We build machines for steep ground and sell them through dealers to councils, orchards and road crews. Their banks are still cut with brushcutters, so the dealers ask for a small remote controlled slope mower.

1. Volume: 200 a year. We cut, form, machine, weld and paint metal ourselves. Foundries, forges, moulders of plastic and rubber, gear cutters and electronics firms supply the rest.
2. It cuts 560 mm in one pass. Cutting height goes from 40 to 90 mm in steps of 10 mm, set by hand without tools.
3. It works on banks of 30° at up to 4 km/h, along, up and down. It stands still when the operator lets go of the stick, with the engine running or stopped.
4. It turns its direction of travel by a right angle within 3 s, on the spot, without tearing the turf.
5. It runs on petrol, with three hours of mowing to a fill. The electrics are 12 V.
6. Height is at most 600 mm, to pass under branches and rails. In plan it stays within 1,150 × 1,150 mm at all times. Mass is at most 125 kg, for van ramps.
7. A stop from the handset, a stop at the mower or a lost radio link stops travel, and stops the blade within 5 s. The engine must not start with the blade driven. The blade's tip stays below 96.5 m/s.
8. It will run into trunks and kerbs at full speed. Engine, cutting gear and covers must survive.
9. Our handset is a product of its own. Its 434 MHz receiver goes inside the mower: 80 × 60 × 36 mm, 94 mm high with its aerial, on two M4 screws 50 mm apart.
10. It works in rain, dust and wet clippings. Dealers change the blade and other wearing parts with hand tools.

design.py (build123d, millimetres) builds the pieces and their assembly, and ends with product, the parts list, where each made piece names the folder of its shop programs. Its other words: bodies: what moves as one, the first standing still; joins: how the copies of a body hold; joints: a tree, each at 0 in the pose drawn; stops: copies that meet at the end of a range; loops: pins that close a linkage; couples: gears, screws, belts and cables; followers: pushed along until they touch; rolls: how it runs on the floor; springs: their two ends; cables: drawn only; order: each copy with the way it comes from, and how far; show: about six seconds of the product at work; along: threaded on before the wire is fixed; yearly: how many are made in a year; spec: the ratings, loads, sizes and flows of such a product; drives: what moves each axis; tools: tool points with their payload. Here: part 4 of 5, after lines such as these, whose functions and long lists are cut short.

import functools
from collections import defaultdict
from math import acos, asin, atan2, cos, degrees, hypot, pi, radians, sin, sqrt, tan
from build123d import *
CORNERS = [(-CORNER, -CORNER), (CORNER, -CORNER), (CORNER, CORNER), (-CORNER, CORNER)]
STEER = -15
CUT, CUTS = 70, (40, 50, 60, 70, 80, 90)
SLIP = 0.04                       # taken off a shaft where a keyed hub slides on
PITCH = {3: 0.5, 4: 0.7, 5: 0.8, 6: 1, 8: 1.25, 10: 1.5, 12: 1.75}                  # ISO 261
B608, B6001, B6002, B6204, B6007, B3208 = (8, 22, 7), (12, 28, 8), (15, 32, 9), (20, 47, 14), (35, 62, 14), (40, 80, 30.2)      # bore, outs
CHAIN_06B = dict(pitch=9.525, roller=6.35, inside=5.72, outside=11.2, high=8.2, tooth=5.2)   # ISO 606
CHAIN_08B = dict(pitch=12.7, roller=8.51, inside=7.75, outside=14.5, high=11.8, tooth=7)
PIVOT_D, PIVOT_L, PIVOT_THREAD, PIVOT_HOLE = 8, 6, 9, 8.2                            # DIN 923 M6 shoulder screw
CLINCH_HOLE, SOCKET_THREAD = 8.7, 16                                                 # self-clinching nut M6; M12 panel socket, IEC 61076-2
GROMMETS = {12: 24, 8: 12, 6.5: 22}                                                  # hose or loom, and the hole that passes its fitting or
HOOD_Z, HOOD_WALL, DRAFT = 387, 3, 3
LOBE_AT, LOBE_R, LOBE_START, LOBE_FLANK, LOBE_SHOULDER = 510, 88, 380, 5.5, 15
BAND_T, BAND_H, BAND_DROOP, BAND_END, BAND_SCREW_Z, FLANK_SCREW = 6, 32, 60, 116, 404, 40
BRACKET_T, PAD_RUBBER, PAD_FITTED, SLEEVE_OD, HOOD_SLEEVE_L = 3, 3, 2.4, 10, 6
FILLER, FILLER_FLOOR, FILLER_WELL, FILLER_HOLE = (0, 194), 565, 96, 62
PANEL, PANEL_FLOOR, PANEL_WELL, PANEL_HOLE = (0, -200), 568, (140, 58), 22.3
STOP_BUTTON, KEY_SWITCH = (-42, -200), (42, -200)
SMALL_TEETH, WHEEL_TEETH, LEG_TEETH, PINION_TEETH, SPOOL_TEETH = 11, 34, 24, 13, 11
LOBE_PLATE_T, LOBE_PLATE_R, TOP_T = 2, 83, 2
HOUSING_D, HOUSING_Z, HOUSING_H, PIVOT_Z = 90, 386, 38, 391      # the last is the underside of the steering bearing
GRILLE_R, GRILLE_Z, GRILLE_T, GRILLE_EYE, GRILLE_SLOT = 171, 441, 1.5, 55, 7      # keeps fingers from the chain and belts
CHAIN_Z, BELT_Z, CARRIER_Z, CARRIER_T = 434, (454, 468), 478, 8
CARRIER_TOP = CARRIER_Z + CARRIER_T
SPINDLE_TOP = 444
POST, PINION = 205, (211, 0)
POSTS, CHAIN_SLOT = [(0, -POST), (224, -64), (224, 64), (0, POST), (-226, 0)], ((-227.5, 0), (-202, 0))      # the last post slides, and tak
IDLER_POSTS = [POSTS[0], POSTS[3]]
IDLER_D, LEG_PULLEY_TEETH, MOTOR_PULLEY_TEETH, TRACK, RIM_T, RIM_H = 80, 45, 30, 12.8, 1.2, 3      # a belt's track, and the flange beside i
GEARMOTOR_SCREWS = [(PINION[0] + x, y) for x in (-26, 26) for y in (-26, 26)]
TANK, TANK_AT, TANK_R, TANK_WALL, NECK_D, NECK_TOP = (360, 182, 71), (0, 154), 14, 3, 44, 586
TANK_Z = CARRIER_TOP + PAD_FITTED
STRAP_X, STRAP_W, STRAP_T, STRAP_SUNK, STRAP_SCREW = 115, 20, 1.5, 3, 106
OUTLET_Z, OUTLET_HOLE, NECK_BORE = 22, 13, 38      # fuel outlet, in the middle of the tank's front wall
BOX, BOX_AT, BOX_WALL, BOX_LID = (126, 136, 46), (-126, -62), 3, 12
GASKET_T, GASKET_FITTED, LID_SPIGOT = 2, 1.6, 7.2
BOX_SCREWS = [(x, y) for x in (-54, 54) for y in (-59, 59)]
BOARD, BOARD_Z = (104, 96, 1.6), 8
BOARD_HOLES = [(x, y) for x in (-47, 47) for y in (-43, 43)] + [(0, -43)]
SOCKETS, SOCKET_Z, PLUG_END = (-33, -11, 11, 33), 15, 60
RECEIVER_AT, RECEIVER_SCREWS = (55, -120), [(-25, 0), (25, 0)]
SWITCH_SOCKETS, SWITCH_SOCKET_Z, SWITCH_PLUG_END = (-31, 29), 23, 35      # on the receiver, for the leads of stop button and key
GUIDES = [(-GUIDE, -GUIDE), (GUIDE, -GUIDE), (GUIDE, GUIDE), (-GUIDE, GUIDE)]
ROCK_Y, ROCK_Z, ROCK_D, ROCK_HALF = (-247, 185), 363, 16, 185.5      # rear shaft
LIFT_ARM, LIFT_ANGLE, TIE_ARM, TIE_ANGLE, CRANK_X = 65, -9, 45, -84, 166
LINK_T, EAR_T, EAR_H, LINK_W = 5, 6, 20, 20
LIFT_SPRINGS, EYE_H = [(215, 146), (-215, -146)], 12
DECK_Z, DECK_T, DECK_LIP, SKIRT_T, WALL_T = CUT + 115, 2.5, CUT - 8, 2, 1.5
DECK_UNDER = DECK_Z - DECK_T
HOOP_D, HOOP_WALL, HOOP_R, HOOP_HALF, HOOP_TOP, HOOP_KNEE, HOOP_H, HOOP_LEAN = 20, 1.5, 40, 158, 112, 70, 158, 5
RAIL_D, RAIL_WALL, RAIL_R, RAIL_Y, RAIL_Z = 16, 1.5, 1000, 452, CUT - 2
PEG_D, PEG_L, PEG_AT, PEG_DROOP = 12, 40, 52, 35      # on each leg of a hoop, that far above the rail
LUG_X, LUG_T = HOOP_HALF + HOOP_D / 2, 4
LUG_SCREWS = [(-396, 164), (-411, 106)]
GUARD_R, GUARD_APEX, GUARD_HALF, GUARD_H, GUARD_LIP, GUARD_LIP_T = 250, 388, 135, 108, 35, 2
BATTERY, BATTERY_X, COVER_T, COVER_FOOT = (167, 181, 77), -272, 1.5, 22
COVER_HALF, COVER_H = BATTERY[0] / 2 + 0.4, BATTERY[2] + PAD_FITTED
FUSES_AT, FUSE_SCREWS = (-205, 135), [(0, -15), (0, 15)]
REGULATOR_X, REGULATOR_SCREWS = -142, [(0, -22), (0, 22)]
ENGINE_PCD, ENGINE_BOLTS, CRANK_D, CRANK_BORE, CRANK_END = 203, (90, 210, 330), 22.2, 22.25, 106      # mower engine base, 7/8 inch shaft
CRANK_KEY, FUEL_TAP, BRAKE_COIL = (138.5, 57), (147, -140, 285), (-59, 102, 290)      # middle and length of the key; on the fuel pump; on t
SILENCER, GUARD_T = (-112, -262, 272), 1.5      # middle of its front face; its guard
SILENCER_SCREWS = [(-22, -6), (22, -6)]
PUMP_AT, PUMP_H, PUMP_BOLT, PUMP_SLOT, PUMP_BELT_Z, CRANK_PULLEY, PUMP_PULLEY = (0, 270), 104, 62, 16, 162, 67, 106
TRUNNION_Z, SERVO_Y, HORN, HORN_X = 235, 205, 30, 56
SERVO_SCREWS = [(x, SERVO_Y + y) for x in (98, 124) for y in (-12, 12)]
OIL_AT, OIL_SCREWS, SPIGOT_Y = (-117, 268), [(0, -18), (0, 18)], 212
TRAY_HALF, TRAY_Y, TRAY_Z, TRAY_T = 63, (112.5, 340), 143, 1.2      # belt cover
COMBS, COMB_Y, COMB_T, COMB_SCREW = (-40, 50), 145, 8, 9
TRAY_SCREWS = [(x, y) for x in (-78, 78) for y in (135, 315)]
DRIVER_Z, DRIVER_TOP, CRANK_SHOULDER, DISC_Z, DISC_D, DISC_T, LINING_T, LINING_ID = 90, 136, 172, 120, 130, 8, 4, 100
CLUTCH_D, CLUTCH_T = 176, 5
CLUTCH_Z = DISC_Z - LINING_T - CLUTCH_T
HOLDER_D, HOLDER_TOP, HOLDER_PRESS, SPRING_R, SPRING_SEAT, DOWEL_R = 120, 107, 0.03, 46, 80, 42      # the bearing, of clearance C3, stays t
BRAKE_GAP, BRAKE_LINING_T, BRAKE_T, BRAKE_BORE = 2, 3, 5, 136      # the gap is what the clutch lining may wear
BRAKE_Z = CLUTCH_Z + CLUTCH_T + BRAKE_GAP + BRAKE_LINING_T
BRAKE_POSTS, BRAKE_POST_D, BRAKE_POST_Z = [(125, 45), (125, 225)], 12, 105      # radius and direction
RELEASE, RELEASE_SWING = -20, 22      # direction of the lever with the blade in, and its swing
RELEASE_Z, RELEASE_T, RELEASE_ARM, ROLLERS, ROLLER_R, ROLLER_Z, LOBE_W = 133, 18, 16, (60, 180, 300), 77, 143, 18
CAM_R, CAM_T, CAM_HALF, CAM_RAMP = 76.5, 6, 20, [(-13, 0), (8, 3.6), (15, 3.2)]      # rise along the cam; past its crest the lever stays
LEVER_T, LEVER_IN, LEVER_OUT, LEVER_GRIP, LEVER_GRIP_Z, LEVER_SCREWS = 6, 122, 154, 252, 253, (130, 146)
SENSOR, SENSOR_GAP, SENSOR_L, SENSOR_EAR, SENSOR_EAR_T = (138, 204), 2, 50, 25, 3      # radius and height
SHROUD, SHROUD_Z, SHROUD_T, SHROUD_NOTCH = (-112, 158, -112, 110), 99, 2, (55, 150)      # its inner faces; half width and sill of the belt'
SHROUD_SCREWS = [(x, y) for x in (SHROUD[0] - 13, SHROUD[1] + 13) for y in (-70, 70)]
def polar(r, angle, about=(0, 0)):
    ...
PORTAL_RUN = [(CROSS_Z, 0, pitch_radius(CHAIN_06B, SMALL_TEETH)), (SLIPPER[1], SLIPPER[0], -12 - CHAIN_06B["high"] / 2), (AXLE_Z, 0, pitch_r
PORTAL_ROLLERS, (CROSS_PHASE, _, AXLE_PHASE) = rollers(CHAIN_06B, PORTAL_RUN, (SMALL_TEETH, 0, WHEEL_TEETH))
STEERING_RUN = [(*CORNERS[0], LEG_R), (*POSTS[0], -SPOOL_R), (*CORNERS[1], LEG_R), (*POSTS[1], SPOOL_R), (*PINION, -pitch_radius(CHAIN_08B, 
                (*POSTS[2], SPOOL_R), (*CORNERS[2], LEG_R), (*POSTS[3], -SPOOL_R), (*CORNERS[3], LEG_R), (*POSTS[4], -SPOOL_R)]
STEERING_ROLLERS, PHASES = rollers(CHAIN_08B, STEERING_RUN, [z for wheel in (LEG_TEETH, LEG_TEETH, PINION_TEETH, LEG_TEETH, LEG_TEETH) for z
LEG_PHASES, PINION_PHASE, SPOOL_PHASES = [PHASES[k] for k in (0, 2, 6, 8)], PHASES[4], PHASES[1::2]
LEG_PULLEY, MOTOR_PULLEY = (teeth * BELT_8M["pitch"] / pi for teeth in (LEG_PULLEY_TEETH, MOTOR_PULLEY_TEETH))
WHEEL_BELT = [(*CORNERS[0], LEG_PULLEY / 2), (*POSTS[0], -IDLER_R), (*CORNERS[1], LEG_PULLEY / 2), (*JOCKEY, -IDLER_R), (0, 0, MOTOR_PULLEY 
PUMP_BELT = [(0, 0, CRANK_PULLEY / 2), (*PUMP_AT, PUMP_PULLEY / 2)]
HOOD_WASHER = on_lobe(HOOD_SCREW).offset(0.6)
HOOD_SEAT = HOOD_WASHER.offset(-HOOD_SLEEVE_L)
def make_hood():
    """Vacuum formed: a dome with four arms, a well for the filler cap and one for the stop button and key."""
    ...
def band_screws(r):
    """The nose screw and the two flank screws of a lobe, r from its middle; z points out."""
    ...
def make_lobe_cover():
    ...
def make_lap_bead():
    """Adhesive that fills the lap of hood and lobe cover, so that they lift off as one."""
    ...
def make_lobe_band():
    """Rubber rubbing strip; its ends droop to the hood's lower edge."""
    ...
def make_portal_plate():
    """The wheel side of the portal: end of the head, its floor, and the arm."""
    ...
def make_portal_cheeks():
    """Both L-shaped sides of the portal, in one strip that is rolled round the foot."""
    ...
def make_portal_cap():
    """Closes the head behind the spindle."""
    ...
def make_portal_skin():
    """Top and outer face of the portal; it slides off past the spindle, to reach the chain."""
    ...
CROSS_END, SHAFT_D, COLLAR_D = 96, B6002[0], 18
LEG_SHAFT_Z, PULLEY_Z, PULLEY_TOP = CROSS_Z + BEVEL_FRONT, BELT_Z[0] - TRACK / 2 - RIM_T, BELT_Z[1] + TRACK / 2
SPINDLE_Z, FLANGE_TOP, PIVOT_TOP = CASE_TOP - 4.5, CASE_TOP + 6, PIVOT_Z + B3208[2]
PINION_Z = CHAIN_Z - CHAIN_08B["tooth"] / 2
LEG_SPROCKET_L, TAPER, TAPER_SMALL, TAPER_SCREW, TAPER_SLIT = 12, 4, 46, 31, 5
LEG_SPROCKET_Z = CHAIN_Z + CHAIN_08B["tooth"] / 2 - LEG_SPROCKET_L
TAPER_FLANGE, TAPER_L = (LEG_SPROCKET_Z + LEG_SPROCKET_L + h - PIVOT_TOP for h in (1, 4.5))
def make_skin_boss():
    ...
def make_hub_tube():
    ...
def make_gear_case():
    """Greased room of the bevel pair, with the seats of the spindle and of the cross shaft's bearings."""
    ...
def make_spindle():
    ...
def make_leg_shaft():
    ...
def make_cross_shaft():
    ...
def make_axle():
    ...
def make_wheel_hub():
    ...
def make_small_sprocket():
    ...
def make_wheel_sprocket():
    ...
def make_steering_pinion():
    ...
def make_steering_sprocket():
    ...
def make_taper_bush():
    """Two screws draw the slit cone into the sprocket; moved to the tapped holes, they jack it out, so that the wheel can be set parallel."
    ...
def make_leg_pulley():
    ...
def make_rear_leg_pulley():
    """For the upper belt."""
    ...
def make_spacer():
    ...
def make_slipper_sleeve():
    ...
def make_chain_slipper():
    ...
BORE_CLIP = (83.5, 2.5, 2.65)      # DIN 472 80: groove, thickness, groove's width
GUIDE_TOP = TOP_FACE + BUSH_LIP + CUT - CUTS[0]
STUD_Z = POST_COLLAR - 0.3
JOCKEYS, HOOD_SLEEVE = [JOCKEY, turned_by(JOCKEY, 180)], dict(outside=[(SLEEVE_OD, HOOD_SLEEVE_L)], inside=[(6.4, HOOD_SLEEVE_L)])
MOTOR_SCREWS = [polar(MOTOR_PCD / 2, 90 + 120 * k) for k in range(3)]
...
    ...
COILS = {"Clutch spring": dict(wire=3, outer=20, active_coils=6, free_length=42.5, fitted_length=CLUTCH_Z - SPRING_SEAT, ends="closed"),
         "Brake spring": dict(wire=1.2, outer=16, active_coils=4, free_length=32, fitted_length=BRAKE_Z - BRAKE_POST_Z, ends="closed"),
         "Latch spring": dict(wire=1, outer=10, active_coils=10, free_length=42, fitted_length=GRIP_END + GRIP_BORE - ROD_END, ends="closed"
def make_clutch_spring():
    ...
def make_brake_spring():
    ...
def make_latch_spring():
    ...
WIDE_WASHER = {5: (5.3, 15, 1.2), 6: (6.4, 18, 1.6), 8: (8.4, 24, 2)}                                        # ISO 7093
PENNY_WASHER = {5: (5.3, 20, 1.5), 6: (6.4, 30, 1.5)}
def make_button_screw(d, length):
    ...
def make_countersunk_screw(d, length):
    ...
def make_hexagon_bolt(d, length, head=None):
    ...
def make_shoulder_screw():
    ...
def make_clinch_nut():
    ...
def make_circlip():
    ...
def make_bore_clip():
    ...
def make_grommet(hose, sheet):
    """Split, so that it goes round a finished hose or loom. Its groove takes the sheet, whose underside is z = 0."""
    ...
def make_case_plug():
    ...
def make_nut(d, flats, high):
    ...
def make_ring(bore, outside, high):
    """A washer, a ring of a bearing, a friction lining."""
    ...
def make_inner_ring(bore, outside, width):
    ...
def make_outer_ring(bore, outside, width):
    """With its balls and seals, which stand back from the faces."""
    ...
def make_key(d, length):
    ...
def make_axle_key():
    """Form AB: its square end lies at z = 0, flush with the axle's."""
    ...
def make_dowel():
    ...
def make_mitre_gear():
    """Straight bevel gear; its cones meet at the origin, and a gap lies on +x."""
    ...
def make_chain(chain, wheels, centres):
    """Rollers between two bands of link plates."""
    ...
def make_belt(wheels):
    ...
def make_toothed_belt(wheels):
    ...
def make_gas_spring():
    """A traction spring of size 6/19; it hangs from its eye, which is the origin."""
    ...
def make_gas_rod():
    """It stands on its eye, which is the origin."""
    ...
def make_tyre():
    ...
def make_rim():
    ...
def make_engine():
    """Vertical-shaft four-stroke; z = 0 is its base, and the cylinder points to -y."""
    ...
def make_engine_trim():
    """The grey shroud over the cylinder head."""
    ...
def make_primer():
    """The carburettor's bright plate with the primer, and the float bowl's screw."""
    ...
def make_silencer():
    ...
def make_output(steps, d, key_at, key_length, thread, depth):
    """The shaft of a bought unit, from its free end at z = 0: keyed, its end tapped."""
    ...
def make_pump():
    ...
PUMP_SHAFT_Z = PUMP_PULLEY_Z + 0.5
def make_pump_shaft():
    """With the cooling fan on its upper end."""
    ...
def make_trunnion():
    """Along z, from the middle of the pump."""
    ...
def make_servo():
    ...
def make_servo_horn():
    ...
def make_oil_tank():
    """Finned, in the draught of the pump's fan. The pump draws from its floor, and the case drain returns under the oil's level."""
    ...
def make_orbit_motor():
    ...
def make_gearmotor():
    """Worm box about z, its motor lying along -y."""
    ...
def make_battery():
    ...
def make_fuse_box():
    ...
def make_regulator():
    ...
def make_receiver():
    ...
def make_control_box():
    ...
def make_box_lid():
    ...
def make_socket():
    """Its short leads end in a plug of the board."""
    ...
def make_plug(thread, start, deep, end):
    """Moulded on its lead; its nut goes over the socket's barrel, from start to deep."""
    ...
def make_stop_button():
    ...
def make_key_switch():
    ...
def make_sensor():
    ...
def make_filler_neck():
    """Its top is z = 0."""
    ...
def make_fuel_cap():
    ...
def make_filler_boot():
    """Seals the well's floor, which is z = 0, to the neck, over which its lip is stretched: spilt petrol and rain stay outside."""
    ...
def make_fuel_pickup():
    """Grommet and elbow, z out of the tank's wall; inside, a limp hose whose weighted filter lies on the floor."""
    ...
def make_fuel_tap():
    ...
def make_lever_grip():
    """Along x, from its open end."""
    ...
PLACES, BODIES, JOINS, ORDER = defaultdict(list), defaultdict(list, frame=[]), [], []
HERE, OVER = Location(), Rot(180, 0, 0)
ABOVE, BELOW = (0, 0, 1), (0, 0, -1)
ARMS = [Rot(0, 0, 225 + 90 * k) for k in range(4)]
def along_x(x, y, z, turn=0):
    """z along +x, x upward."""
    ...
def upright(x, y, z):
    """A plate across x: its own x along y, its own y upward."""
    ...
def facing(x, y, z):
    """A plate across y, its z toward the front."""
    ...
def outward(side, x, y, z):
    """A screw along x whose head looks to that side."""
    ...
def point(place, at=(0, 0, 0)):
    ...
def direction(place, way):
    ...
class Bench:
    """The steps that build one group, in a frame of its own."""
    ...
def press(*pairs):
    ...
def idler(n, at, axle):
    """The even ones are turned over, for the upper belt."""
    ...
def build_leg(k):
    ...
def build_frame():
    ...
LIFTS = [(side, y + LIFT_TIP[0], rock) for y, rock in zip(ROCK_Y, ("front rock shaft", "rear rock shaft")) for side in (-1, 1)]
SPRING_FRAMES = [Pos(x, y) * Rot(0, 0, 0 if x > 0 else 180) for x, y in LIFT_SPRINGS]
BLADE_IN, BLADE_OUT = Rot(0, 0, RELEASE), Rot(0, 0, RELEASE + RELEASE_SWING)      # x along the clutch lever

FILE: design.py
def build_deck():
    deck = Bench("deck", "deck")
    top = deck.put("Deck top", Pos(0, 0, DECK_UNDER))
    for place in [Pos(x, y, DECK_Z) for x, y in TRAY_SCREWS + SHROUD_SCREWS] + [Pos(x, y, DECK_UNDER) * OVER for x, y in COVER_HOLES]:
        deck.put("Clinch nut M6", place, travel=15, press=top)
    walls = [deck.put("Wheel wall", Rot(0, 0, 90 * k), BELOW, weld=top) for k in range(4)]
    for k in range(4):
        skirt = deck.put("Deck skirt", Rot(0, 0, 90 * k), (0, -1, 0), weld=[top, walls[k], walls[(k + 1) % 4]])
        for x in (-LUG_X, EAR_X):
            deck.put("Bumper ear", Rot(0, 0, 90 * k) * upright(x, 0, 0), (-1, 0, 0), weld=skirt)
    guard = deck.put("Pump guard", Pos(0, 0, DECK_Z), weld=top)
    deck.put("Guard lip", Pos(0, 0, DECK_Z + GUARD_H - GUARD_LIP_T), weld=guard)
    for side, y, _ in LIFTS:
        deck.put("Deck ear", upright(CRANK_X if side > 0 else -CRANK_X - EAR_T, y, DECK_Z + EAR_H), (0, 1, 0), weld=top)
    for at in SPRING_FRAMES:
        deck.put("Spring eye", at * upright(-PIVOT_L / 2 - EAR_T, 0, DECK_Z), (0, 1, 0), weld=top)
    ear = BLADE_OUT * facing(SENSOR[0], SENSOR_EAR + SENSOR_EAR_T, SENSOR[1])
    deck.put("Sensor ear", ear, (0, 1, 0), weld=top)
    deck.put("Clutch sensor", BLADE_OUT * facing(SENSOR[0], LEVER_T / 2 + SENSOR_GAP + SENSOR_L, SENSOR[1]), BELOW, 60)
    deck.put("Thin nut M8x1", ear * Pos(0, 0, SENSOR_EAR_T))
    deck.put("Thin nut M8x1", ear * OVER)
    for x, y in POST_HOLES:
        deck.put("Brake post", Pos(x, y, BRAKE_POST_Z), BELOW)
        deck.screws("Screw M6x16", [Pos(x, y, DECK_Z)])
    for x in COMBS:
        deck.put("Cable comb", upright(x - COMB_T / 2, COMB_Y, DECK_Z), (0, 1, 0), 100)
    deck.screws("Screw M4x12", [Pos(x, y, DECK_UNDER) * OVER for x, y in COMB_HOLES])

    base = Pos(0, 0, DECK_Z)
    parts = [(piece, base, "deck") for piece in ("Engine", "Engine trim", "Engine primer", "Silencer")]
    deck.unit(parts + [("Crankshaft", Pos(0, 0, CRANK_END), "crankshaft")], travel=150)
    deck.screws("Screw M8x20", [Pos(x, y, DECK_UNDER) * OVER for x, y in ENGINE_HOLES])
    deck.put("Fuel tap", Pos(FUEL_TAP) * Rot(-90, 0, 0), travel=20, press="Engine-1")
    deck.put("Silencer guard", facing(*SILENCER), travel=60)
    deck.screws("Screw M5x12", [facing(*SILENCER) * Pos(u, v, GUARD_T) for u, v in SILENCER_SCREWS])
    parts = [("Pump", base, "deck"), ("Pump shaft", Pos(0, 0, PUMP_SHAFT_Z), "pump shaft"), ("Pump trunnion", upright(0, 0, TRUNNION_Z), "pump arm")]
    deck.unit(parts, Pos(*PUMP_AT), travel=150)
    deck.screws("Screw M8x20", [Pos(x, y, DECK_UNDER) * OVER for x, y in PUMP_HOLES])
    deck.put("Pump arm", upright(HORN_X, PUMP_AT[1], TRUNNION_Z), body="pump arm")
    deck.end_screw(5, upright(HORN_X + EAR_T, PUMP_AT[1], TRUNNION_Z), "pump arm")
    deck.unit([("Servo", base, "deck"), ("Servo horn", upright(HORN_X, SERVO_Y, TRUNNION_Z), "servo horn")], travel=150)
    deck.screws("Screw M4x10", [Pos(x, y, DECK_UNDER) * OVER for x, y in SERVO_SCREWS])
    deck.put("Servo link", upright(HORN_X + EAR_T + 0.5, SERVO_Y, TRUNNION_Z + HORN), [(0, 0, 15), (0, 100, 0)], body="servo link")
    for y, body in ((SERVO_Y, "servo horn"), (PUMP_AT[1], "pump arm")):
        deck.screws("Shoulder screw", [outward(1, HORN_X + EAR_T + PIVOT_L, y, TRUNNION_Z + HORN)], body)
    deck.put("Oil tank", Pos(*OIL_AT, DECK_Z), travel=150)
    deck.screws("Screw M6x12", [Pos(x, y, DECK_UNDER) * OVER for x, y in OIL_HOLES])
    deck.put("Regulator", Pos(REGULATOR_X, 0, DECK_Z), [(0, 0, 35), (-120, 0, 0)])
    deck.screws("Screw M4x10", [Pos(x, y, DECK_UNDER) * OVER for x, y in REGULATOR_HOLES])
    deck.put("Fuse box", Pos(*FUSES_AT, DECK_Z))
    deck.screws("Screw M4x10", [Pos(FUSES_AT[0] + x, FUSES_AT[1] + y, DECK_UNDER) * OVER for x, y in FUSE_SCREWS])
    deck.put("Battery", Pos(BATTERY_X, 0, DECK_Z))
    cover = Bench("battery cover", "deck", Pos(BATTERY_X, 0, DECK_Z))
    cover.put("Battery pad", Pos(0, 0, COVER_H - PAD_RUBBER), BELOW, 100, glue=cover.put("Battery cover"))
    deck.take(cover)
    deck.screws("Screw M6x10", [Pos(x, y, DECK_Z + COVER_T) for x, y in COVER_HOLES])

    deck.put("Crank key", Pos(0, 0, CRANK_KEY[0]), (1, 0, 0), 10, "crankshaft", press="Crankshaft-1")
    release = Bench("release", "clutch lever")
    hub = release.put("Release hub", BLADE_IN * Pos(0, 0, RELEASE_Z))
    rings = release.bearing(6007, Pos(0, 0, DRIVER_TOP), ABOVE, "crankshaft", release.body)
    press(*zip(rings, (release.put("Crank pulley", Pos(0, 0, DRIVER_TOP), body="crankshaft"), hub)))
    for n, angle in enumerate(ROLLERS, 1):
        face = Rot(0, 0, RELEASE + angle) * along_x(LOBE_FACE, 0, ROLLER_Z)
        release.put("Plain washer 8", face, travel=10)
        release.bearing(608, face * Pos(0, 0, PLAIN_WASHER[2]), ABOVE, release.body, f"roller {n}")
        release.screws("Screw M8x25", [face * Pos(0, 0, PLAIN_WASHER[2] + B608[2])])
    deck.take(release, BELOW, 130)
    deck.put("Key 5x5x16", Pos(*PUMP_AT, PUMP_SHAFT_Z + 11), (1, 0, 0), 10, "pump shaft", press="Pump shaft-1")
    deck.put("Pump pulley", Pos(*PUMP_AT, PUMP_PULLEY_Z), BELOW, body="pump shaft")
    deck.end_screw(6, Pos(*PUMP_AT, PUMP_PULLEY_Z) * OVER, "pump shaft")
    deck.put("Pump belt", Pos(0, 0, PUMP_BELT_Z), "threaded")      # looped over the hub from below, before lever and brake ring bar its way
    lever = Bench("clutch lever", "clutch lever", BLADE_IN * facing(0, 0, 0))
    arm = lever.put("Clutch lever", Pos(0, 0, -LEVER_T / 2))
    lever.put("Lever grip", Pos(LEVER_GRIP, LEVER_GRIP_Z, 0), (1, 0, 0), 100, press=arm)
    deck.take(lever, [(0, 59, 0), (250, 0, 0)], place=lever.at)
    deck.screws("Screw M6x20", [lever.at * Pos(x, ROLLER_Z, -LEVER_T / 2) * OVER for x in LEVER_SCREWS], lever.body)
    brake = Bench("brake ring", "brake ring")
    ring = brake.put("Brake ring", Pos(0, 0, BRAKE_Z))
    for angle in ROLLERS:
        brake.put("Brake cam", Rot(0, 0, RELEASE + RELEASE_SWING / 2 + angle) * upright(CAM_R - CAM_T / 2, 0, BRAKE_Z + BRAKE_T), (0, 1, 0), weld=ring)
    brake.put("Brake lining", Pos(0, 0, BRAKE_Z - BRAKE_LINING_T), BELOW, glue=ring)
    deck.take(brake, BELOW, 130)
    for x, y in POST_HOLES:
        deck.put("Brake spring", Pos(x, y, BRAKE_POST_Z), BELOW)
        deck.end_screw(6, Pos(x, y, BRAKE_POST_Z) * OVER)
    clutch = Bench("clutch", "blade")
    holder = clutch.put("Blade holder", Pos(0, 0, HOLDER_Z))
    rings = clutch.bearing(6007, Pos(0, 0, DRIVER_Z), BELOW, "crankshaft", "blade")
    for x, y in DOWELS:
        clutch.put("Dowel 10x32", Pos(x, y, HOLDER_TOP - DOWEL_DEEP), press=holder)
    for x, y in CLUTCH_SPRINGS:
        clutch.put("Clutch spring", Pos(x, y, SPRING_SEAT))
    plate = clutch.put("Clutch plate", Pos(0, 0, CLUTCH_Z), body="clutch plate")
    clutch.put("Clutch lining", Pos(0, 0, CLUTCH_Z + CLUTCH_T), body="clutch plate", glue=plate)
    press(*zip(rings, (clutch.put("Clutch driver", Pos(0, 0, DRIVER_Z), body="crankshaft"), holder)))
    deck.take(clutch, BELOW, 130)
    deck.put("Crank washer", Pos(0, 0, DRIVER_Z) * OVER, body="crankshaft")
    deck.put("Crank bolt", Pos(0, 0, DRIVER_Z - 4) * OVER, travel=60, body="crankshaft")
    deck.put("Clutch shroud", Pos(0, 0, DECK_UNDER), BELOW, 130)
    deck.screws("Screw M6x10", [Pos(x, y, DECK_UNDER - SHROUD_T) * OVER for x, y in SHROUD_SCREWS])
    deck.put("Belt tray", Pos(0, 0, DECK_UNDER), BELOW, 130)
    deck.screws("Screw M6x10", [Pos(x, y, DECK_UNDER - TRAY_T) * OVER for x, y in TRAY_SCREWS])
    deck.put("Blade", Pos(0, 0, CUT), BELOW, body="blade")
    deck.screws("Bolt M12x25", [Pos(x, y, CUT) * OVER for x, y in BLADE_BOLTS], "blade")
    for x, y in GUIDES:
        deck.put("Guide bar", Pos(x, y, DECK_Z))
        deck.screws("Screw M8x20", [Pos(x, y, DECK_UNDER) * OVER])
    for k in range(4):
        bumper = Bench(f"bumper {k + 1}", "deck", Rot(0, 0, 90 * k))
        rail = bumper.put("Bumper rail", Pos(0, -RAIL_Y, RAIL_Z))
        stand = Pos(0, RAIL_R - RAIL_Y - sqrt(RAIL_R ** 2 - HOOP_HALF ** 2), RAIL_Z) * Rot(90 - HOOP_LEAN, 0, 0)
        hoop = bumper.put("Bumper hoop", stand, (0, 1, 0), weld=rail)
        for side in (-1, 1):
            way, below = polar(1, -90 - side * (90 - PEG_DROOP)), polar(1, -90 + side * PEG_DROOP)
            bumper.put("Bumper peg", stand * Plane((side * (HOOP_HALF - HOOP_D / 2), PEG_AT, 0), x_dir=[-v for v in below] + [0], z_dir=(*way, 0)).location * Rot(0, 0, 180), travel=20, weld=hoop)
        for side, x in ((-1, -LUG_X - LUG_T), (1, LUG_X)):
            bumper.put("Bumper lug", upright(x, 0, 0), (sin(radians(RAIL_ANGLE)), 0, side * cos(radians(RAIL_ANGLE))), weld=[rail, hoop])
        deck.take(bumper, (0, -1, 0), 80, bumper.at)
        deck.screws("Screw M6x12", [bumper.at * outward(side, LUG_X + LUG_T, y, z) for side in (-1, 1) for y, z in LUG_SCREWS])
    return deck

def build_carrier():
    carrier = Bench("carrier", "frame")
    plate = carrier.put("Carrier", Pos(0, 0, CARRIER_Z))
    under = lambda points: [Pos(x, y, CARRIER_Z) * OVER for x, y in points]
    carrier.unit([("Hydraulic motor", Pos(0, 0, CARRIER_TOP), "frame"), ("Hydraulic motor shaft", Pos(0, 0, PULLEY_Z + 0.5), "motor pulley")], travel=50)
    carrier.screws("Countersunk screw M6x20", under(MOTOR_SCREWS))
    carrier.put("Motor key", Pos(0, 0, PULLEY_Z + 14), (1, 0, 0), 10, "motor pulley", press="Hydraulic motor shaft-1")
    for z in BELT_Z[::-1]:
        carrier.put("Motor pulley", Pos(0, 0, z - TRACK / 2 - RIM_T), BELOW, body="motor pulley")
    carrier.end_screw(6, Pos(0, 0, PULLEY_Z) * OVER, "motor pulley")
    pinion = Pos(*PINION, PINION_Z) * Rot(0, 0, PINION_PHASE)
    carrier.unit([("Steering motor", Pos(*PINION, CARRIER_TOP), "frame"), ("Steering motor shaft", pinion * Pos(0, 0, 0.5), "steering pinion")], travel=60)
    carrier.screws("Screw M6x20", under(GEARMOTOR_SCREWS))
    carrier.put("Key 6x6x22", pinion * Pos(0, 0, 14.5), (1, 0, 0), 10, "steering pinion", press="Steering motor shaft-1")
    carrier.put("Steering pinion", pinion, BELOW, body="steering pinion")
    carrier.end_screw(8, pinion * OVER, "steering pinion")
    for n, at in enumerate(JOCKEYS, 3):
        jockey = Bench(f"jockey {n - 2}", "frame", Pos(*at, STUD_Z))
        jockey.take(idler(n, at, jockey.put("Jockey stud")), BELOW)
        jockey.put("Washer 5", OVER, travel=10)
        jockey.screws("Screw M5x10", [OVER * Pos(0, 0, WIDE_WASHER[5][2])])
        carrier.take(jockey, BELOW)
        carrier.end_screw(8, Pos(*at, CARRIER_TOP))
    box = Bench("control box", "frame", Pos(*BOX_AT, CARRIER_TOP))
    box.put("Control box")
    box.put("Control board", Pos(0, 0, BOARD_Z), travel=50)
    box.screws("Screw M3x6", [Pos(x, y, BOARD_Z + BOARD[2]) for x, y in BOARD_HOLES])
    for x in SOCKETS:
        box.put("Socket M12", facing(x, -BOX[1] / 2, SOCKET_Z))
    box.put("Box gasket", Pos(0, 0, BOX[2]))
    box.put("Box lid", Pos(0, 0, BOX[2] + GASKET_FITTED))
    box.screws("Screw M4x20", [Pos(x, y, BOX[2] + GASKET_FITTED + BOX_LID) for x, y in BOX_SCREWS])
    carrier.take(box)
    carrier.screws("Screw M4x16", under(BOX_FEET))
    carrier.put("Receiver", Pos(*RECEIVER_AT, CARRIER_TOP))
    carrier.screws("Screw M4x16", under([(RECEIVER_AT[0] + x, RECEIVER_AT[1] + y) for x, y in RECEIVER_SCREWS]))
    return carrier, plate


def build_hood():
    hood = Bench("hood", "frame")
    dome = hood.put("Hood", Rot(0, 0, 45))
    wall = LOBE_R - HOOD_WALL - (BAND_SCREW_Z - HOOD_Z) * tan(radians(DRAFT))
    for arm in ARMS:
        bead = hood.put("Lap bead", arm, "poured", glue=dome)
        hood.put("Lobe cover", arm, BELOW, 160, glue=bead)
        hood.put("Lobe band", arm, (1, 0, 0), 220)
        for hole, hollow in zip(band_screws(wall), (0.15, 0, 0)):      # square to the drafted wall; the nose is hollow under its washer
            inside = arm * hole * Rot(0, DRAFT, 0) * Pos(0, 0, -hollow)
            hood.screws("Screw M5x16", [inside * Pos(0, 0, HOOD_WALL + BAND_T - 0.6)])
            hood.put("Plain washer 5", inside * OVER, travel=15)
            hood.put("Lock nut M5", inside * OVER * Pos(0, 0, 1), travel=15)
    for piece, (x, y) in (("Stop button", STOP_BUTTON), ("Key switch", KEY_SWITCH)):
        hood.put(piece, Pos(x, y, PANEL_FLOOR), travel=60)
        hood.put("Panel nut", Pos(x, y, PANEL_FLOOR - HOOD_WALL) * OVER, travel=50)
    return hood


def build_mower():
    mower = build_frame()
    mower.take(build_deck(), BELOW, 320)
    for x, y in GUIDES:
        mower.end_screw(8, Pos(x, y, GUIDE_TOP), "deck")
    for side, y, _ in LIFTS:
        mower.screws("Shoulder screw", [outward(side, CRANK_X + EAR_T + PIVOT_L, y, DECK_Z + EAR_H)], "deck")
    for at in SPRING_FRAMES:
        mower.screws("Shoulder screw", [at * outward(1, PIVOT_L / 2, 0, DECK_Z + EYE_H)], "deck")
    for k, corner in enumerate(CORNERS, 1):
        portal, spindle, turn = build_leg(k)
        leg, at = f"leg {k}", Pos(*corner)
        press(*zip(mower.bearing(3208, at * Pos(0, 0, PIVOT_Z), BELOW, leg, "frame"), (spindle, f"Steering housing-{k}")))
        mower.put("Circlip 80", at * Pos(0, 0, PIVOT_Z - BORE_CLIP[1]), BELOW, 10, snap=f"Steering housing-{k}")
        mower.take(portal, BELOW, 450)
        phase = at * Rot(0, 0, LEG_PHASES[k - 1])
        mower.put("Steering sprocket", phase * Pos(0, 0, LEG_SPROCKET_Z), travel=60, body=leg)
        mower.put("Taper bush", phase * Pos(0, 0, PIVOT_TOP), travel=60, body=leg, press=spindle)
        mower.screws("Screw M5x12", [phase * Pos(0, y, PIVOT_TOP + TAPER_L) for y in (-TAPER_SCREW, TAPER_SCREW)], leg)
        mower.put("Leg pulley" if k < 3 else "Rear leg pulley", at * turn * Pos(0, 0, SPINDLE_TOP), body=f"leg shaft {k}")
        mower.penny(5, at * Pos(0, 0, PULLEY_TOP), f"leg shaft {k}")
    carrier, plate = build_carrier()
    mower.take(carrier)
    mower.screws("Countersunk screw M6x20", [Pos(x, y, CARRIER_TOP) for x, y in IDLER_POSTS])
    for x, y in POSTS:
        if (x, y) not in IDLER_POSTS:
            mower.end_screw(8, Pos(x, y, CARRIER_TOP))
    mower.put("Steering chain", Pos(0, 0, CHAIN_Z), "threaded")
    for k in (1, 0):
        mower.put("Wheel belt", Rot(0, 0, 180 * k) * Pos(0, 0, BELT_Z[k]), "threaded")
    for x in SOCKETS:
        mower.put("Plug M12", facing(BOX_AT[0] + x, BOX_AT[1] - BOX[1] / 2, CARRIER_TOP + SOCKET_Z), travel=20)
    for x in SWITCH_SOCKETS:
        mower.put("Plug M8", facing(RECEIVER_AT[0] + x, RECEIVER_AT[1] - 30, CARRIER_TOP + SWITCH_SOCKET_Z), travel=20)
    for x in (-STRAP_X, STRAP_X):
        mower.put("Tank pad", Pos(x, TANK_AT[1], CARRIER_TOP), glue=plate)
    tank = Bench("tank", "frame", Pos(*TANK_AT, TANK_Z))
    vessel = tank.put("Fuel tank")
    tank.put("Filler neck", Pos(0, FILLER[1] - TANK_AT[1], NECK_TOP - TANK_Z), weld=vessel)      # spin welded
    tank.put("Fuel pick-up", facing(0, -TANK[1] / 2, OUTLET_Z), "threaded", press=vessel)      # its hose is fished out of the neck, to take the filter
    mower.take(tank, travel=120)
    for x in (-STRAP_X, STRAP_X):
        mower.put("Tank strap", Pos(x, TANK_AT[1], CARRIER_TOP), travel=100)
    mower.screws("Screw M5x10", [Pos(x, y, CARRIER_TOP + STRAP_T) for x, y in STRAP_SCREWS])
    for k, arm in enumerate(ARMS, 1):
        mower.put("Hood pad", arm * HOOD_SEAT.location, glue=f"Hood bracket-{k}")
    mower.take(build_hood(), travel=220)
    for arm in ARMS:
        mower.put("Hood sleeve", arm * HOOD_SEAT.location, travel=15)
        mower.penny(6, arm * HOOD_WASHER.location)
    mower.put("Filler boot", Pos(*FILLER, FILLER_FLOOR), snap="Hood-1")
    mower.put("Fuel cap", Pos(*FILLER, NECK_TOP))
    ORDER.extend(mower.steps)


build_mower()


def copies(piece, shape):
    return [shape.moved(place) for place in PLACES[piece]]


if __name__ == "__main__":
    assembly = Compound(children=[
        *copies("Hood", make_hood()),  # Hood
        *copies("Lobe cover", make_lobe_cover()),  # Lobe cover
        *copies("Lobe band", make_lobe_band()),  # Lobe band
        *copies("Hood pad", make_hood_pad()),  # Hood pad
        *copies("Hood bracket", make_hood_bracket()),  # Hood bracket
        *copies("Hood sleeve", make_hood_sleeve()),  # Hood sleeve
        *copies("Top plate", make_top_plate()),  # Top plate
        *copies("Grille wall", make_grille_wall()),  # Grille wall
        *copies("Grille", make_grille()),  # Grille
        *copies("Ring tube", make_ring_tube()),  # Ring tube
        *copies("Lobe plate", make_lobe_plate()),  # Lobe plate
        *copies("Bulkhead", make_bulkhead()),  # Bulkhead
        *copies("Arm web", make_arm_web()),  # Arm web
        *copies("Steering housing", make_steering_housing()),  # Steering housing
        *copies("Front apron", make_front_apron()),  # Front apron
        *copies("Apron", make_apron()),  # Apron
        *copies("Guide sleeve", make_guide_sleeve()),  # Guide sleeve
        *copies("Guide bush", make_guide_bush()),  # Guide bush
        *copies("Front hanger", make_front_hanger()),  # Front hanger
        *copies("Rear hanger", make_rear_hanger()),  # Rear hanger
        *copies("Quadrant", make_quadrant()),  # Quadrant
        *copies("Spool post", make_spool_post()),  # Spool post
        *copies("Idler post", make_idler_post()),  # Idler post
        *copies("Jockey stud", make_jockey_stud()),  # Jockey stud
        *copies("Chain spool", make_chain_spool()),  # Chain spool
        *copies("Thrust ring", make_thrust_ring()),  # Thrust ring
        *copies("Belt idler", make_belt_idler()),  # Belt idler
        *copies("Carrier", make_carrier()),  # Carrier
        *copies("Motor pulley", make_motor_pulley()),  # Motor pulley
        *copies("Steering pinion", make_steering_pinion()),  # Steering pinion
        *copies("Fuel tank", make_fuel_tank()),  # Fuel tank
        *copies("Tank pad", make_tank_pad()),  # Tank pad
        *copies("Tank strap", make_tank_strap()),  # Tank strap
        *copies("Box gasket", make_box_gasket()),  # Box gasket
        *copies("Control board", make_control_board()),  # Control board
        *copies("Portal plate", make_portal_plate()),  # Portal plate
        *copies("Portal cheeks", make_portal_cheeks()),  # Portal cheeks
        *copies("Portal cap", make_portal_cap()),  # Portal cap
        *copies("Portal skin", make_portal_skin()),  # Portal skin
        *copies("Skin boss", make_skin_boss()),  # Skin boss
        *copies("Hub tube", make_hub_tube()),  # Hub tube
        *copies("Gear case", make_gear_case()),  # Gear case
        *copies("Spindle", make_spindle()),  # Spindle
        *copies("Leg shaft", make_leg_shaft()),  # Leg shaft
        *copies("Cross shaft", make_cross_shaft()),  # Cross shaft
        *copies("Axle", make_axle()),  # Axle
        *copies("Wheel hub", make_wheel_hub()),  # Wheel hub
        *copies("Small sprocket", make_small_sprocket()),  # Small sprocket
        *copies("Wheel sprocket", make_wheel_sprocket()),  # Wheel sprocket
        *copies("Chain slipper", make_chain_slipper()),  # Chain slipper
        *copies("Slipper sleeve", make_slipper_sleeve()),  # Slipper sleeve
        *copies("Steering sprocket", make_steering_sprocket()),  # Steering sprocket
        *copies("Taper bush", make_taper_bush()),  # Taper bush
        *copies("Leg pulley", make_leg_pulley()),  # Leg pulley
        *copies("Rear leg pulley", make_rear_leg_pulley()),  # Rear leg pulley
        *copies("Spacer", make_spacer()),  # Spacer
        *copies("Rock shaft", make_rock_shaft()),  # Rock shaft
        *copies("Bell crank", make_bell_crank()),  # Bell crank
        *copies("Rod arm", make_rod_arm()),  # Rod arm
        *copies("Latch arm", make_latch_arm()),  # Latch arm
        *copies("Handle rod", make_handle_rod()),  # Handle rod
        *copies("Handle spacer", make_handle_spacer()),  # Handle spacer
        *copies("Latch grip", make_latch_grip()),  # Latch grip
        *copies("Latch spring", make_latch_spring()),  # Latch spring
        *copies("Tie rod", make_tie_rod()),  # Tie rod
        *copies("Lift link", make_lift_link()),  # Lift link
        *copies("Spring eye", make_spring_eye()),  # Spring eye
        *copies("Guide bar", make_guide_bar()),  # Guide bar
        *copies("Deck top", make_deck_top()),  # Deck top
        *copies("Deck skirt", make_deck_skirt()),  # Deck skirt
        *copies("Wheel wall", make_wheel_wall()),  # Wheel wall
        *copies("Deck ear", make_deck_ear()),  # Deck ear
        *copies("Bumper ear", make_bumper_ear()),  # Bumper ear
        *copies("Bumper lug", make_bumper_lug()),  # Bumper lug
        *copies("Bumper hoop", make_bumper_hoop()),  # Bumper hoop
        *copies("Bumper peg", make_bumper_peg()),  # Bumper peg
        *copies("Bumper rail", make_bumper_rail()),  # Bumper rail
        *copies("Pump guard", make_pump_guard()),  # Pump guard
        *copies("Guard lip", make_guard_lip()),  # Guard lip
        *copies("Battery cover", make_battery_cover()),  # Battery cover
        *copies("Battery pad", make_battery_pad()),  # Battery pad
        *copies("Silencer guard", make_silencer_guard()),  # Silencer guard
        *copies("Belt tray", make_belt_tray()),  # Belt tray
        *copies("Clutch shroud", make_clutch_shroud()),  # Clutch shroud
        *copies("Sensor ear", make_sensor_ear()),  # Sensor ear
        *copies("Cable comb", make_cable_comb()),  # Cable comb
        *copies("Pump pulley", make_pump_pulley()),  # Pump pulley
        *copies("Pump arm", make_pump_arm()),  # Pump arm
        *copies("Servo link", make_servo_link()),  # Servo link
        *copies("Crank pulley", make_crank_pulley()),  # Crank pulley
        *copies("Clutch driver", make_clutch_driver()),  # Clutch driver
        *copies("Blade holder", make_blade_holder()),  # Blade holder
        *copies("Clutch plate", make_clutch_plate()),  # Clutch plate
        *copies("Clutch spring", make_clutch_spring()),  # Clutch spring
        *copies("Release hub", make_release_hub()),  # Release hub
        *copies("Brake ring", make_brake_ring()),  # Brake ring
        *copies("Brake cam", make_brake_cam()),  # Brake cam
        *copies("Brake post", make_brake_post()),  # Brake post
        *copies("Brake spring", make_brake_spring()),  # Brake spring
        *copies("Clutch lever", make_clutch_lever()),  # Clutch lever
        *copies("Blade", make_blade()),  # Blade
        *copies("Tyre", make_tyre()),  # Tyre
        *copies("Rim", make_rim()),  # Rim
        *copies("Engine", make_engine()),  # Engine
        *copies("Engine trim", make_engine_trim()),  # Engine trim
        *copies("Engine primer", make_primer()),  # Engine primer
        *copies("Silencer", make_silencer()),  # Silencer
        *copies("Crankshaft", make_output([(CRANK_D, CRANK_SHOULDER - CRANK_END), (30, DECK_Z + 119.9 - CRANK_END)], CRANK_D, CRANK_KEY[0] - CRANK_END, CRANK_KEY[1], 9.525, 34)),  # Crankshaft
        *copies("Pump", make_pump()),  # Pump
        *copies("Pump shaft", make_pump_shaft()),  # Pump shaft
        *copies("Pump trunnion", make_trunnion()),  # Pump trunnion
        *copies("Servo", make_servo()),  # Servo
        *copies("Servo horn", make_servo_horn()),  # Servo horn
        *copies("Oil tank", make_oil_tank()),  # Oil tank
        *copies("Hydraulic motor", make_orbit_motor()),  # Hydraulic motor
        *copies("Hydraulic motor shaft", make_output([(16 - SLIP, PULLEY_TOP - PULLEY_Z - 0.5), (20, CARRIER_TOP + 29.4 - PULLEY_Z)], 16, 13.5, 25, 6, 18)),  # Hydraulic motor shaft
        *copies("Steering motor", make_gearmotor()),  # Steering motor
        *copies("Steering motor shaft", make_output([(20 - SLIP, 27.5), (25, CARRIER_TOP + 39.4 - PINION_Z)], 20, 14, 22, 8, 20)),  # Steering motor shaft
        *copies("Battery", make_battery()),  # Battery
        *copies("Fuse box", make_fuse_box()),  # Fuse box
        *copies("Regulator", make_regulator()),  # Regulator
        *copies("Receiver", make_receiver()),  # Receiver
        *copies("Control box", make_control_box()),  # Control box
        *copies("Box lid", make_box_lid()),  # Box lid
        *copies("Socket M12", make_socket()),  # Socket M12
        *copies("Plug M12", make_plug(12, 5, 14, PLUG_END)),  # Plug M12
        *copies("Plug M8", make_plug(8, 2, 9, SWITCH_PLUG_END)),  # Plug M8
        *copies("Loom grommet", make_grommet(6.5, TOP_T)),  # Loom grommet
        *copies("Grommet 12", make_grommet(12, GRILLE_T)),  # Grommet 12
        *copies("Grommet 8", make_grommet(8, GRILLE_T)),  # Grommet 8
        *copies("Case plug", make_case_plug()),  # Case plug
        *copies("Lap bead", make_lap_bead()),  # Lap bead
        *copies("Stop button", make_stop_button()),  # Stop button
        *copies("Key switch", make_key_switch()),  # Key switch
        *copies("Panel nut", make_ring(22, 29, 6)),  # Panel nut
        *copies("Clutch sensor", make_sensor()),  # Clutch sensor
        *copies("Filler neck", make_filler_neck()),  # Filler neck
        *copies("Fuel cap", make_fuel_cap()),  # Fuel cap
        *copies("Filler boot", make_filler_boot()),  # Filler boot
        *copies("Fuel pick-up", make_fuel_pickup()),  # Fuel pick-up
        *copies("Fuel tap", make_fuel_tap()),  # Fuel tap
        *copies("Lift spring", make_gas_spring()),  # Lift spring
        *copies("Lift spring rod", make_gas_rod()),  # Lift spring rod
        *copies("Lever grip", make_lever_grip()),  # Lever grip
        *copies("Brake lining", make_ring(BRAKE_BORE, CLUTCH_D, BRAKE_LINING_T)),  # Brake lining
        *copies("Clutch lining", make_ring(LINING_ID, DISC_D, LINING_T)),  # Clutch lining
        *copies("Mitre gear", make_mitre_gear()),  # Mitre gear
        *copies("Portal chain", make_chain(CHAIN_06B, PORTAL_RUN, PORTAL_ROLLERS)),  # Portal chain
        *copies("Steering chain", make_chain(CHAIN_08B, STEERING_RUN, STEERING_ROLLERS)),  # Steering chain
        *copies("Wheel belt", make_toothed_belt(WHEEL_BELT)),  # Wheel belt
        *copies("Pump belt", make_belt(PUMP_BELT)),  # Pump belt
        *copies("Bearing 608 inner ring", make_inner_ring(*B608)),  # Bearing 608 inner ring
        *copies("Bearing 608 outer ring", make_outer_ring(*B608)),  # Bearing 608 outer ring
        *copies("Bearing 6001 inner ring", make_inner_ring(*B6001)),  # Bearing 6001 inner ring
        *copies("Bearing 6001 outer ring", make_outer_ring(*B6001)),  # Bearing 6001 outer ring
        *copies("Bearing 6002 inner ring", make_inner_ring(*B6002)),  # Bearing 6002 inner ring
        *copies("Bearing 6002 outer ring", make_outer_ring(*B6002)),  # Bearing 6002 outer ring
        *copies("Bearing 6204 inner ring", make_inner_ring(*B6204)),  # Bearing 6204 inner ring
        *copies("Bearing 6204 outer ring", make_outer_ring(*B6204)),  # Bearing 6204 outer ring
        *copies("Bearing 6007 inner ring", make_inner_ring(*B6007)),  # Bearing 6007 inner ring
        *copies("Bearing 6007 outer ring", make_outer_ring(*B6007)),  # Bearing 6007 outer ring
        *copies("Bearing 3208 inner ring", make_inner_ring(*B3208)),  # Bearing 3208 inner ring
        *copies("Bearing 3208 outer ring", make_outer_ring(*B3208)),  # Bearing 3208 outer ring
        *copies("Key 5x5x20", make_key(SHAFT_D, 20)),  # Key 5x5x20
        *copies("Key 5x5x25", make_key(SHAFT_D, 25)),  # Key 5x5x25
        *copies("Axle key", make_axle_key()),  # Axle key
        *copies("Key 6x6x22", make_key(20, 22)),  # Key 6x6x22
        *copies("Key 5x5x16", make_key(16, 16)),  # Key 5x5x16
        *copies("Motor key", make_key(16, 25)),  # Motor key
        *copies("Crank key", make_key(CRANK_D, CRANK_KEY[1])),  # Crank key
        *copies("Dowel 10x32", make_dowel()),  # Dowel 10x32
        *copies("Screw M3x6", make_button_screw(3, 6)),  # Screw M3x6
        *copies("Screw M4x10", make_button_screw(4, 10)),  # Screw M4x10
        *copies("Screw M4x12", make_button_screw(4, 12)),  # Screw M4x12
        *copies("Screw M4x16", make_button_screw(4, 16)),  # Screw M4x16
        *copies("Screw M4x20", make_button_screw(4, 20)),  # Screw M4x20
        *copies("Screw M5x10", make_button_screw(5, 10)),  # Screw M5x10
        *copies("Screw M5x12", make_button_screw(5, 12)),  # Screw M5x12
        *copies("Screw M5x16", make_button_screw(5, 16)),  # Screw M5x16
        *copies("Screw M6x10", make_button_screw(6, 10)),  # Screw M6x10
        *copies("Screw M6x12", make_button_screw(6, 12)),  # Screw M6x12
        *copies("Screw M6x16", make_button_screw(6, 16)),  # Screw M6x16
        *copies("Screw M6x20", make_button_screw(6, 20)),  # Screw M6x20
        *copies("Screw M6x30", make_button_screw(6, 30)),  # Screw M6x30
        *copies("Screw M8x20", make_button_screw(8, 20)),  # Screw M8x20
        *copies("Screw M8x25", make_button_screw(8, 25)),  # Screw M8x25
        *copies("Screw M8x35", make_button_screw(8, 35)),  # Screw M8x35
        *copies("Countersunk screw M6x16", make_countersunk_screw(6, 16)),  # Countersunk screw M6x16
        *copies("Countersunk screw M6x20", make_countersunk_screw(6, 20)),  # Countersunk screw M6x20
        *copies("Bolt M10x16", make_hexagon_bolt(10, 16)),  # Bolt M10x16
        *copies("Bolt M12x25", make_hexagon_bolt(12, 25)),  # Bolt M12x25
        *copies("Crank bolt", make_hexagon_bolt(9.525, 50.8, (14.3, 6))),  # Crank bolt
        *copies("Crank washer", make_ring(10, 42, 4)),  # Crank washer
        *copies("Shoulder screw", make_shoulder_screw()),  # Shoulder screw
        *copies("Clinch nut M6", make_clinch_nut()),  # Clinch nut M6
        *copies("Circlip 22", make_circlip()),  # Circlip 22
        *copies("Circlip 80", make_bore_clip()),  # Circlip 80
        *copies("Lock nut M5", make_nut(5, 8, 6.2)),  # Lock nut M5
        *copies("Lock nut M6", make_nut(6, 10, 7)),  # Lock nut M6
        *copies("Thin nut M8x1", make_nut(8, 13, 4)),  # Thin nut M8x1
        *copies("Washer 5", make_ring(*WIDE_WASHER[5])),  # Washer 5
        *copies("Washer 6", make_ring(*WIDE_WASHER[6])),  # Washer 6
        *copies("Washer 8", make_ring(*WIDE_WASHER[8])),  # Washer 8
        *copies("Penny washer 5", make_ring(*PENNY_WASHER[5])),  # Penny washer 5
        *copies("Penny washer 6", make_ring(*PENNY_WASHER[6])),  # Penny washer 6
        *copies("Plain washer 5", make_ring(5.3, 10, 1)),  # Plain washer 5
        *copies("Plain washer 8", make_ring(*PLAIN_WASHER)),  # Plain washer 8
    ])


# ================================================================ the product
YELLOW, BLACK, ZINC = "#f2b010 paint", "black paint", "zinc steel"
MADE = {
    ("ASA", "#f2b010 plastic"): ["Hood", "Lobe cover"],
    ("rubber EPDM", "black rubber"): ["Lobe band", "Hood pad", "Tank pad", "Battery pad", "Box gasket"],
    ("HDPE", "white plastic"): ["Fuel tank"],
    ("acetal (POM)", "white plastic"): ["Guide bush", "Chain spool", "Thrust ring", "Chain slipper", "Servo link", "Cable comb"],
    ("FR4", "green plastic"): ["Control board"],
    ("structural steel S355", YELLOW): ["Top plate", "Lobe plate", "Bulkhead", "Arm web", "Steering housing", "Guide sleeve", "Portal plate", "Portal cheeks", "Hub tube", "Skin boss", "Deck top"],
    ("mild steel S235", YELLOW): ["Ring tube", "Front apron", "Apron", "Grille wall", "Grille", "Hood bracket", "Front hanger", "Rear hanger", "Portal cap", "Portal skin", "Deck skirt", "Wheel wall",
                                  "Deck ear", "Bumper ear", "Pump guard", "Guard lip", "Battery cover", "Belt tray", "Sensor ear", "Spring eye"],
    ("mild steel S235", BLACK): ["Quadrant", "Rock shaft", "Bell crank", "Rod arm", "Latch arm", "Clutch lever"],
    ("mild steel S235", ZINC): ["Tank strap", "Tie rod", "Lift link", "Pump arm", "Bumper lug", "Bumper hoop", "Bumper peg", "Bumper rail"],
    ("structural steel S355", ZINC): ["Brake ring", "Brake cam", "Clutch plate"],
    ("steel C45", ZINC): ["Spool post", "Idler post", "Jockey stud", "Spacer", "Hood sleeve", "Slipper sleeve", "Wheel hub", "Guide bar", "Handle rod", "Latch grip", "Handle spacer", "Brake post"],
    ("steel C45", "blackened steel"): ["Spindle", "Leg shaft", "Cross shaft", "Axle", "Small sprocket", "Wheel sprocket", "Steering sprocket", "Taper bush", "Steering pinion", "Motor pulley", "Crank pulley", "Clutch driver"],
    ("aluminium 6061-T6", "aluminium"): ["Carrier", "Gear case", "Leg pulley", "Rear leg pulley", "Pump pulley", "Belt idler", "Blade holder", "Release hub"],
    ("aluminium 5052-H32", "aluminium"): ["Clutch shroud"],
    ("stainless steel 304", "stainless steel"): ["Silencer guard"],
    ("spring steel", "blackened steel"): list(COILS),
    ("wear steel 450 HB", BLACK): ["Blade"],
}


def thread(d, place, depth, male=False, pitch=None):
    """A thread of a bought piece, from that place along its z."""
    return {"male": male, "d": d, "pitch": pitch or PITCH[d], "from": point(place), "to": point(place, (0, 0, depth))}


def threads(d, points, depth, z=0):
    return [thread(d, Pos(x, y, z), depth) for x, y in points]


def bought(name, finish, material, grams, *tapped_holes):
    return {"bought": name, "finish": finish, "material": material, "grams": grams, **({"threads": list(tapped_holes)} if tapped_holes else {})}


ENGINE = "single-cylinder petrol engine 190 cm3 4.8 kW, vertical shaft, governor sealed at 3200 rpm without load, with pulse fuel pump, 12 V starter, solenoid, 5 A charging coil, and spring-applied flywheel brake with 12 V release"
PUMP = "variable axial piston pump 6 cm3 140 bar, sprung to neutral, with charge pump, case drain, bypass and guarded fan"
ORBIT = "orbital hydraulic motor 32 cm3 40 N m"
GEARMOTOR = "worm geared DC motor 12 V 130 W 14 rpm 45 N m, self-locking"
SERVO = "servo actuator 12 V 8 N m, spur geared, IP67"
WHEEL = "wheel 13x5.00-6 on steel rim, lug tyre of a make that measures 320 x 124 inflated"
GAS_SPRING = "gas traction spring 6/19, 250 N, 185 to 245 between its eyes"
ENCLOSURE = "enclosure 136 x 126 x 58, IP65"
BOUGHT = {
    "Engine": bought(ENGINE, "#202224 paint", "aluminium", 11200, *threads(8, ENGINE_HOLES, 20)),
    "Engine trim": bought(ENGINE, "grey paint", "steel", 150),
    "Engine primer": bought(ENGINE, ZINC, "steel", 25),
    "Silencer": bought(ENGINE, "dark grey paint", "steel", 500, *[thread(5, Pos(SILENCER[0] + u, SILENCER[1], SILENCER[2] - DECK_Z + v) * Rot(-90, 0, 0), 14) for u, v in SILENCER_SCREWS]),
    "Crankshaft": bought(ENGINE, "steel", "steel", 920, thread(9.525, HERE, 34, pitch=1.058)),
    "Pump": bought(PUMP, "aluminium", "aluminium", 2460, *threads(8, [(0, PUMP_BOLT), (0, -PUMP_BOLT)], 20)),
    "Pump shaft": bought(PUMP, "black plastic", "steel", 400, thread(6, HERE, 18)),
    "Pump trunnion": bought(PUMP, "steel", "steel", 40, thread(5, Pos(0, 0, HORN_X + EAR_T - 0.4), -14)),
    "Oil tank": bought("finned hydraulic tank 0.55 l with suction filter and breather, filled with HV 68", "aluminium", "aluminium", 850, *threads(6, OIL_SCREWS, 12)),
    "Servo": bought(SERVO, "black plastic", "aluminium", 280, *threads(4, SERVO_SCREWS, 10)),
    "Servo horn": bought(SERVO, "aluminium", "aluminium", 25, thread(6, Pos(0, HORN), EAR_T)),
    "Hydraulic motor": bought(ORBIT, BLACK, "cast iron", 1950, *threads(6, MOTOR_SCREWS, 16)),
    "Hydraulic motor shaft": bought(ORBIT, "steel", "steel", 150, thread(6, HERE, 18)),
    "Steering motor": bought(GEARMOTOR, "dark grey paint", "aluminium", 2600, *threads(6, [(x - PINION[0], y) for x, y in GEARMOTOR_SCREWS], 16)),
    "Steering motor shaft": bought(GEARMOTOR, "steel", "steel", 300, thread(8, HERE, 20)),
    "Tyre": bought(WHEEL, "black rubber", "rubber", 1700),
    "Rim": bought(WHEEL, "light grey paint", "steel", 1100),
    "Battery": bought("gel battery 12 V 18 Ah", "light grey plastic", "ABS", 5300),
    "Fuse box": bought("fuse and relay box 12 V: 40 A, 20 A, 10 A and 5 A fuses; main, steering, starter and ignition relays", "black plastic", "PA6", 190, *threads(4, FUSE_SCREWS, 10)),
    "Regulator": bought("rectifier and regulator 12 V 10 A, 14.2 V for gel batteries", "aluminium", "aluminium", 110, *threads(4, REGULATOR_SCREWS, 10)),
    "Receiver": bought("industrial radio receiver 434 MHz 12 V with safety relay, IP67", "black plastic", "PA6", 220, *threads(4, RECEIVER_SCREWS, 10),
                       *[thread(8, facing(x, -30, SWITCH_SOCKET_Z), 9, True, 1) for x in SWITCH_SOCKETS]),

    "Control box": bought(ENCLOSURE, "grey paint", "aluminium", 380, *threads(4, [(u - BOX_AT[0], v - BOX_AT[1]) for u, v in BOX_FEET], 10), *threads(4, BOX_SCREWS, -12, BOX[2]),
                          *threads(3, BOARD_HOLES, -6, BOARD_Z), *[thread(SOCKET_THREAD, Pos(u, -BOX[1] / 2, SOCKET_Z) * Rot(-90, 0, 0), BOX_WALL, pitch=1.5) for u in SOCKETS]),
    "Box lid": bought("lid of the " + ENCLOSURE, "grey paint", "aluminium", 180),
    "Socket M12": bought("panel socket M12 with leads, IP67; L-coded 16 A for power, A-coded for signals", "nickel", "brass", 14, thread(SOCKET_THREAD, HERE, -6, True, 1.5), thread(12, Pos(0, 0, 4), 10, True, 1)),
    "Plug M12": bought("moulded plug M12, IP67, coded as its socket", "black plastic", "PA6", 16, thread(12, Pos(0, 0, 5), 9, pitch=1)),
    "Plug M8": bought("moulded plug M8, IP67", "black plastic", "PA6", 5, thread(8, Pos(0, 0, 2), 7, pitch=1)),
    "Stop button": bought("emergency stop switch 22 mm, 1 NC + 1 NO, 10 A", "#e03a14 plastic", "PA6", 45, thread(22, HERE, -14, True, 1.5)),
    "Key switch": bought("key switch 22 mm 12 V 10 A", "chrome", "zinc", 60, thread(22, HERE, -14, True, 1.5)),
    "Panel nut": bought("panel nut M22x1.5", "black plastic", "PA6", 2, thread(22, HERE, 6, pitch=1.5)),
    "Clutch sensor": bought("inductive sensor M8x1 12 V, PNP normally open, 3 mm range", "nickel", "brass", 18, thread(8, HERE, SENSOR_L, True, 1)),
    "Filler neck": bought("spin-weld filler neck 44 x 3", "white plastic", "HDPE", 22, thread(NECK_D, HERE, -18, True, 3)),
    "Fuel cap": bought("fuel cap 44 x 3 with two-way vent and roll-over valve", "black plastic", "HDPE", 25, thread(NECK_D, HERE, -14, pitch=3)),
    "Filler boot": bought("filler neck boot 44 x 62 x 3", "black rubber", "rubber NBR", 9),
    "Fuel pick-up": bought("fuel pick-up: push-in grommet and elbow, limp hose 160 long, weighted filter", "black rubber", "rubber NBR", 35),
    "Fuel tap": bought("push-in fuel tap 8", "black plastic", "PA6", 8),
    "Lift spring": bought(GAS_SPRING, BLACK, "steel", 130),
    "Lift spring rod": bought(GAS_SPRING, "chrome", "steel", 35),
    "Lever grip": bought("push-on grip for flat bar 18 x 6", "black rubber", "rubber", 28),
    "Brake lining": bought("friction lining 176 x 136 x 3", "brown plastic", "bakelite", 55),
    "Clutch lining": bought("friction lining 130 x 100 x 4", "brown plastic", "bakelite", 40),
    "Lap bead": bought("polyurethane bodywork adhesive, a bead of 10 x 3", "black rubber", "rubber", 14),
    "Case plug": bought("push-in plug 10", "black rubber", "rubber NBR", 1.5),
    **{f"Grommet {hose}": bought(f"split grommet {hose} x {GROMMETS[hose]} x 1.5", "black rubber", "rubber NBR", 2) for hose in (8, 12)},
    "Loom grommet": bought("split grommet 6.5 x 22 x 2", "black rubber", "rubber NBR", 3),
    "Circlip 22": bought("circlip DIN 471 22 x 1.2", "blackened steel", "spring steel", 1.7) | {"flexible": True},
    "Circlip 80": bought("circlip DIN 472 80 x 2.5", "blackened steel", "spring steel", 26) | {"flexible": True},
    "Mitre gear": bought("mitre gear module 2.5, 18 teeth, face 11, case hardened, bore 15 with keyway", "blackened steel", "steel", 110),
    "Portal chain": bought(f"roller chain 06B-1, {len(PORTAL_ROLLERS)} links", "blackened steel", "steel", 240),
    "Steering chain": bought(f"roller chain 08B-1, {len(STEERING_ROLLERS)} links", "blackened steel", "steel", 2500),
    "Wheel belt": bought("toothed belt 8MGT 2240 x 12, polyurethane with carbon cords", "black rubber", "rubber", 125),
    "Pump belt": bought("V-belt XPZ 812", "black rubber", "rubber", 55),
    **{f"Bearing {size} {ring} ring": bought(f"ball bearing {size}-2RS{' C3' * (size == 6007)} {bore} x {outside} x {width}", "steel", "steel", round(share * grams))
       for size, (bore, outside, width), grams in ((608, B608, 12), (6001, B6001, 22), (6002, B6002, 30), (6204, B6204, 106), (6007, B6007, 155), (3208, B3208, 600))
       for ring, share in (("inner", 0.32), ("outer", 0.68))},
    **{f"Key {size}": bought(f"parallel key DIN 6885 A {size}", "steel", "steel", grams) for size, grams in (("5x5x16", 3), ("5x5x20", 4), ("5x5x25", 5), ("6x6x22", 6))},
    "Motor key": bought("parallel key DIN 6885 A 5x5x25", "steel", "steel", 5),
    "Axle key": bought("parallel key DIN 6885 AB 6x6x22", "steel", "steel", 6),
    "Crank key": bought("square key 3/16 x 2 1/4 inch, round ends", "steel", "steel", 10),
    "Dowel 10x32": {"bought": "ISO2338 10x32"},
    **{name: {"bought": "ISO7380 " + name.split()[1], "finish": ZINC} for name in PLACES if name.startswith("Screw")},
    **{name: {"bought": "ISO4017 " + name.split()[1], "finish": ZINC} for name in PLACES if name.startswith("Bolt")},
    **{f"Countersunk screw M6x{length}": {"bought": f"ISO10642 M6x{length}", "finish": ZINC} for length in (16, 20)},
    **{f"Lock nut M{d}": {"bought": f"ISO7040 M{d}"} for d in (5, 6)},
    "Clinch nut M6": {"bought": "CLINCH M6"},
    **{f"Plain washer {d}": {"bought": f"ISO7089 M{d}"} for d in (5, 8)},
    "Thin nut M8x1": {"bought": "ISO4035 M8x1"},
    "Shoulder screw": bought("shoulder screw DIN 923 M6 x 6", ZINC, "steel", 7, thread(6, Pos(0, 0, -PIVOT_L), -PIVOT_THREAD, True)),
    "Crank bolt": bought("hexagon bolt 3/8-24 UNF x 2", ZINC, "steel", 35, thread(9.525, HERE, -50.8, True, 1.058)),
    "Crank washer": bought("heavy washer 10 x 42 x 4", ZINC, "steel", 40),
    **{f"Washer {d}": bought(f"wide washer ISO 7093 M{d}", ZINC, "steel", grams) for d, grams in ((5, 1.5), (6, 3), (8, 6))},
    **{f"Penny washer {d}": bought("penny washer {} x {} x {}".format(*PENNY_WASHER[d]), ZINC, "steel", grams) for d, grams in ((5, 3.5), (6, 8))},
}
PIECES = {name: {"folder": name.lower().replace(" ", "_"), "material": material, "finish": finish} for (material, finish), names in MADE.items() for name in names} | BOUGHT

X_AXIS, Y_AXIS, Z_AXIS = (1, 0, 0), (0, 1, 0), (0, 0, 1)
ALONG_AXLE, ALONG_TRAVEL = (direction(Rot(0, 0, a), X_AXIS) for a in (STEER, STEER + 90))
LATCH_AT = (0, ROCK_Y[0] + HANDLE_TIP[0], ROCK_Z + HANDLE_TIP[1])
WHEEL_RATIO, BELT_RATIO, STEER_RATIO = WHEEL_TEETH / SMALL_TEETH, LEG_PULLEY / MOTOR_PULLEY, LEG_TEETH / PINION_TEETH
CAM_LIFT, HEIGHT_RANGE = CAM_RAMP[1][1] + 0.1, [CUTS[0] - CUT, CUTS[-1] - CUT]


def hinge(name, on, at, axis=Z_AXIS, moves=None, **words):
    return {"name": name, "type": "hinge", "on": on, "moves": moves or name, "at": list(at), "axis": list(axis), **words}


def slide(name, on, at, axis, travel, moves=None, **words):
    return {**hinge(name, on, at, axis, moves, **words), "type": "slide", "range": travel}


def belted(follows, drive, between, belt):
    return {"follows": follows, "drive": drive, "between": between, "belt": belt}


JOINTS, COUPLES = [], []
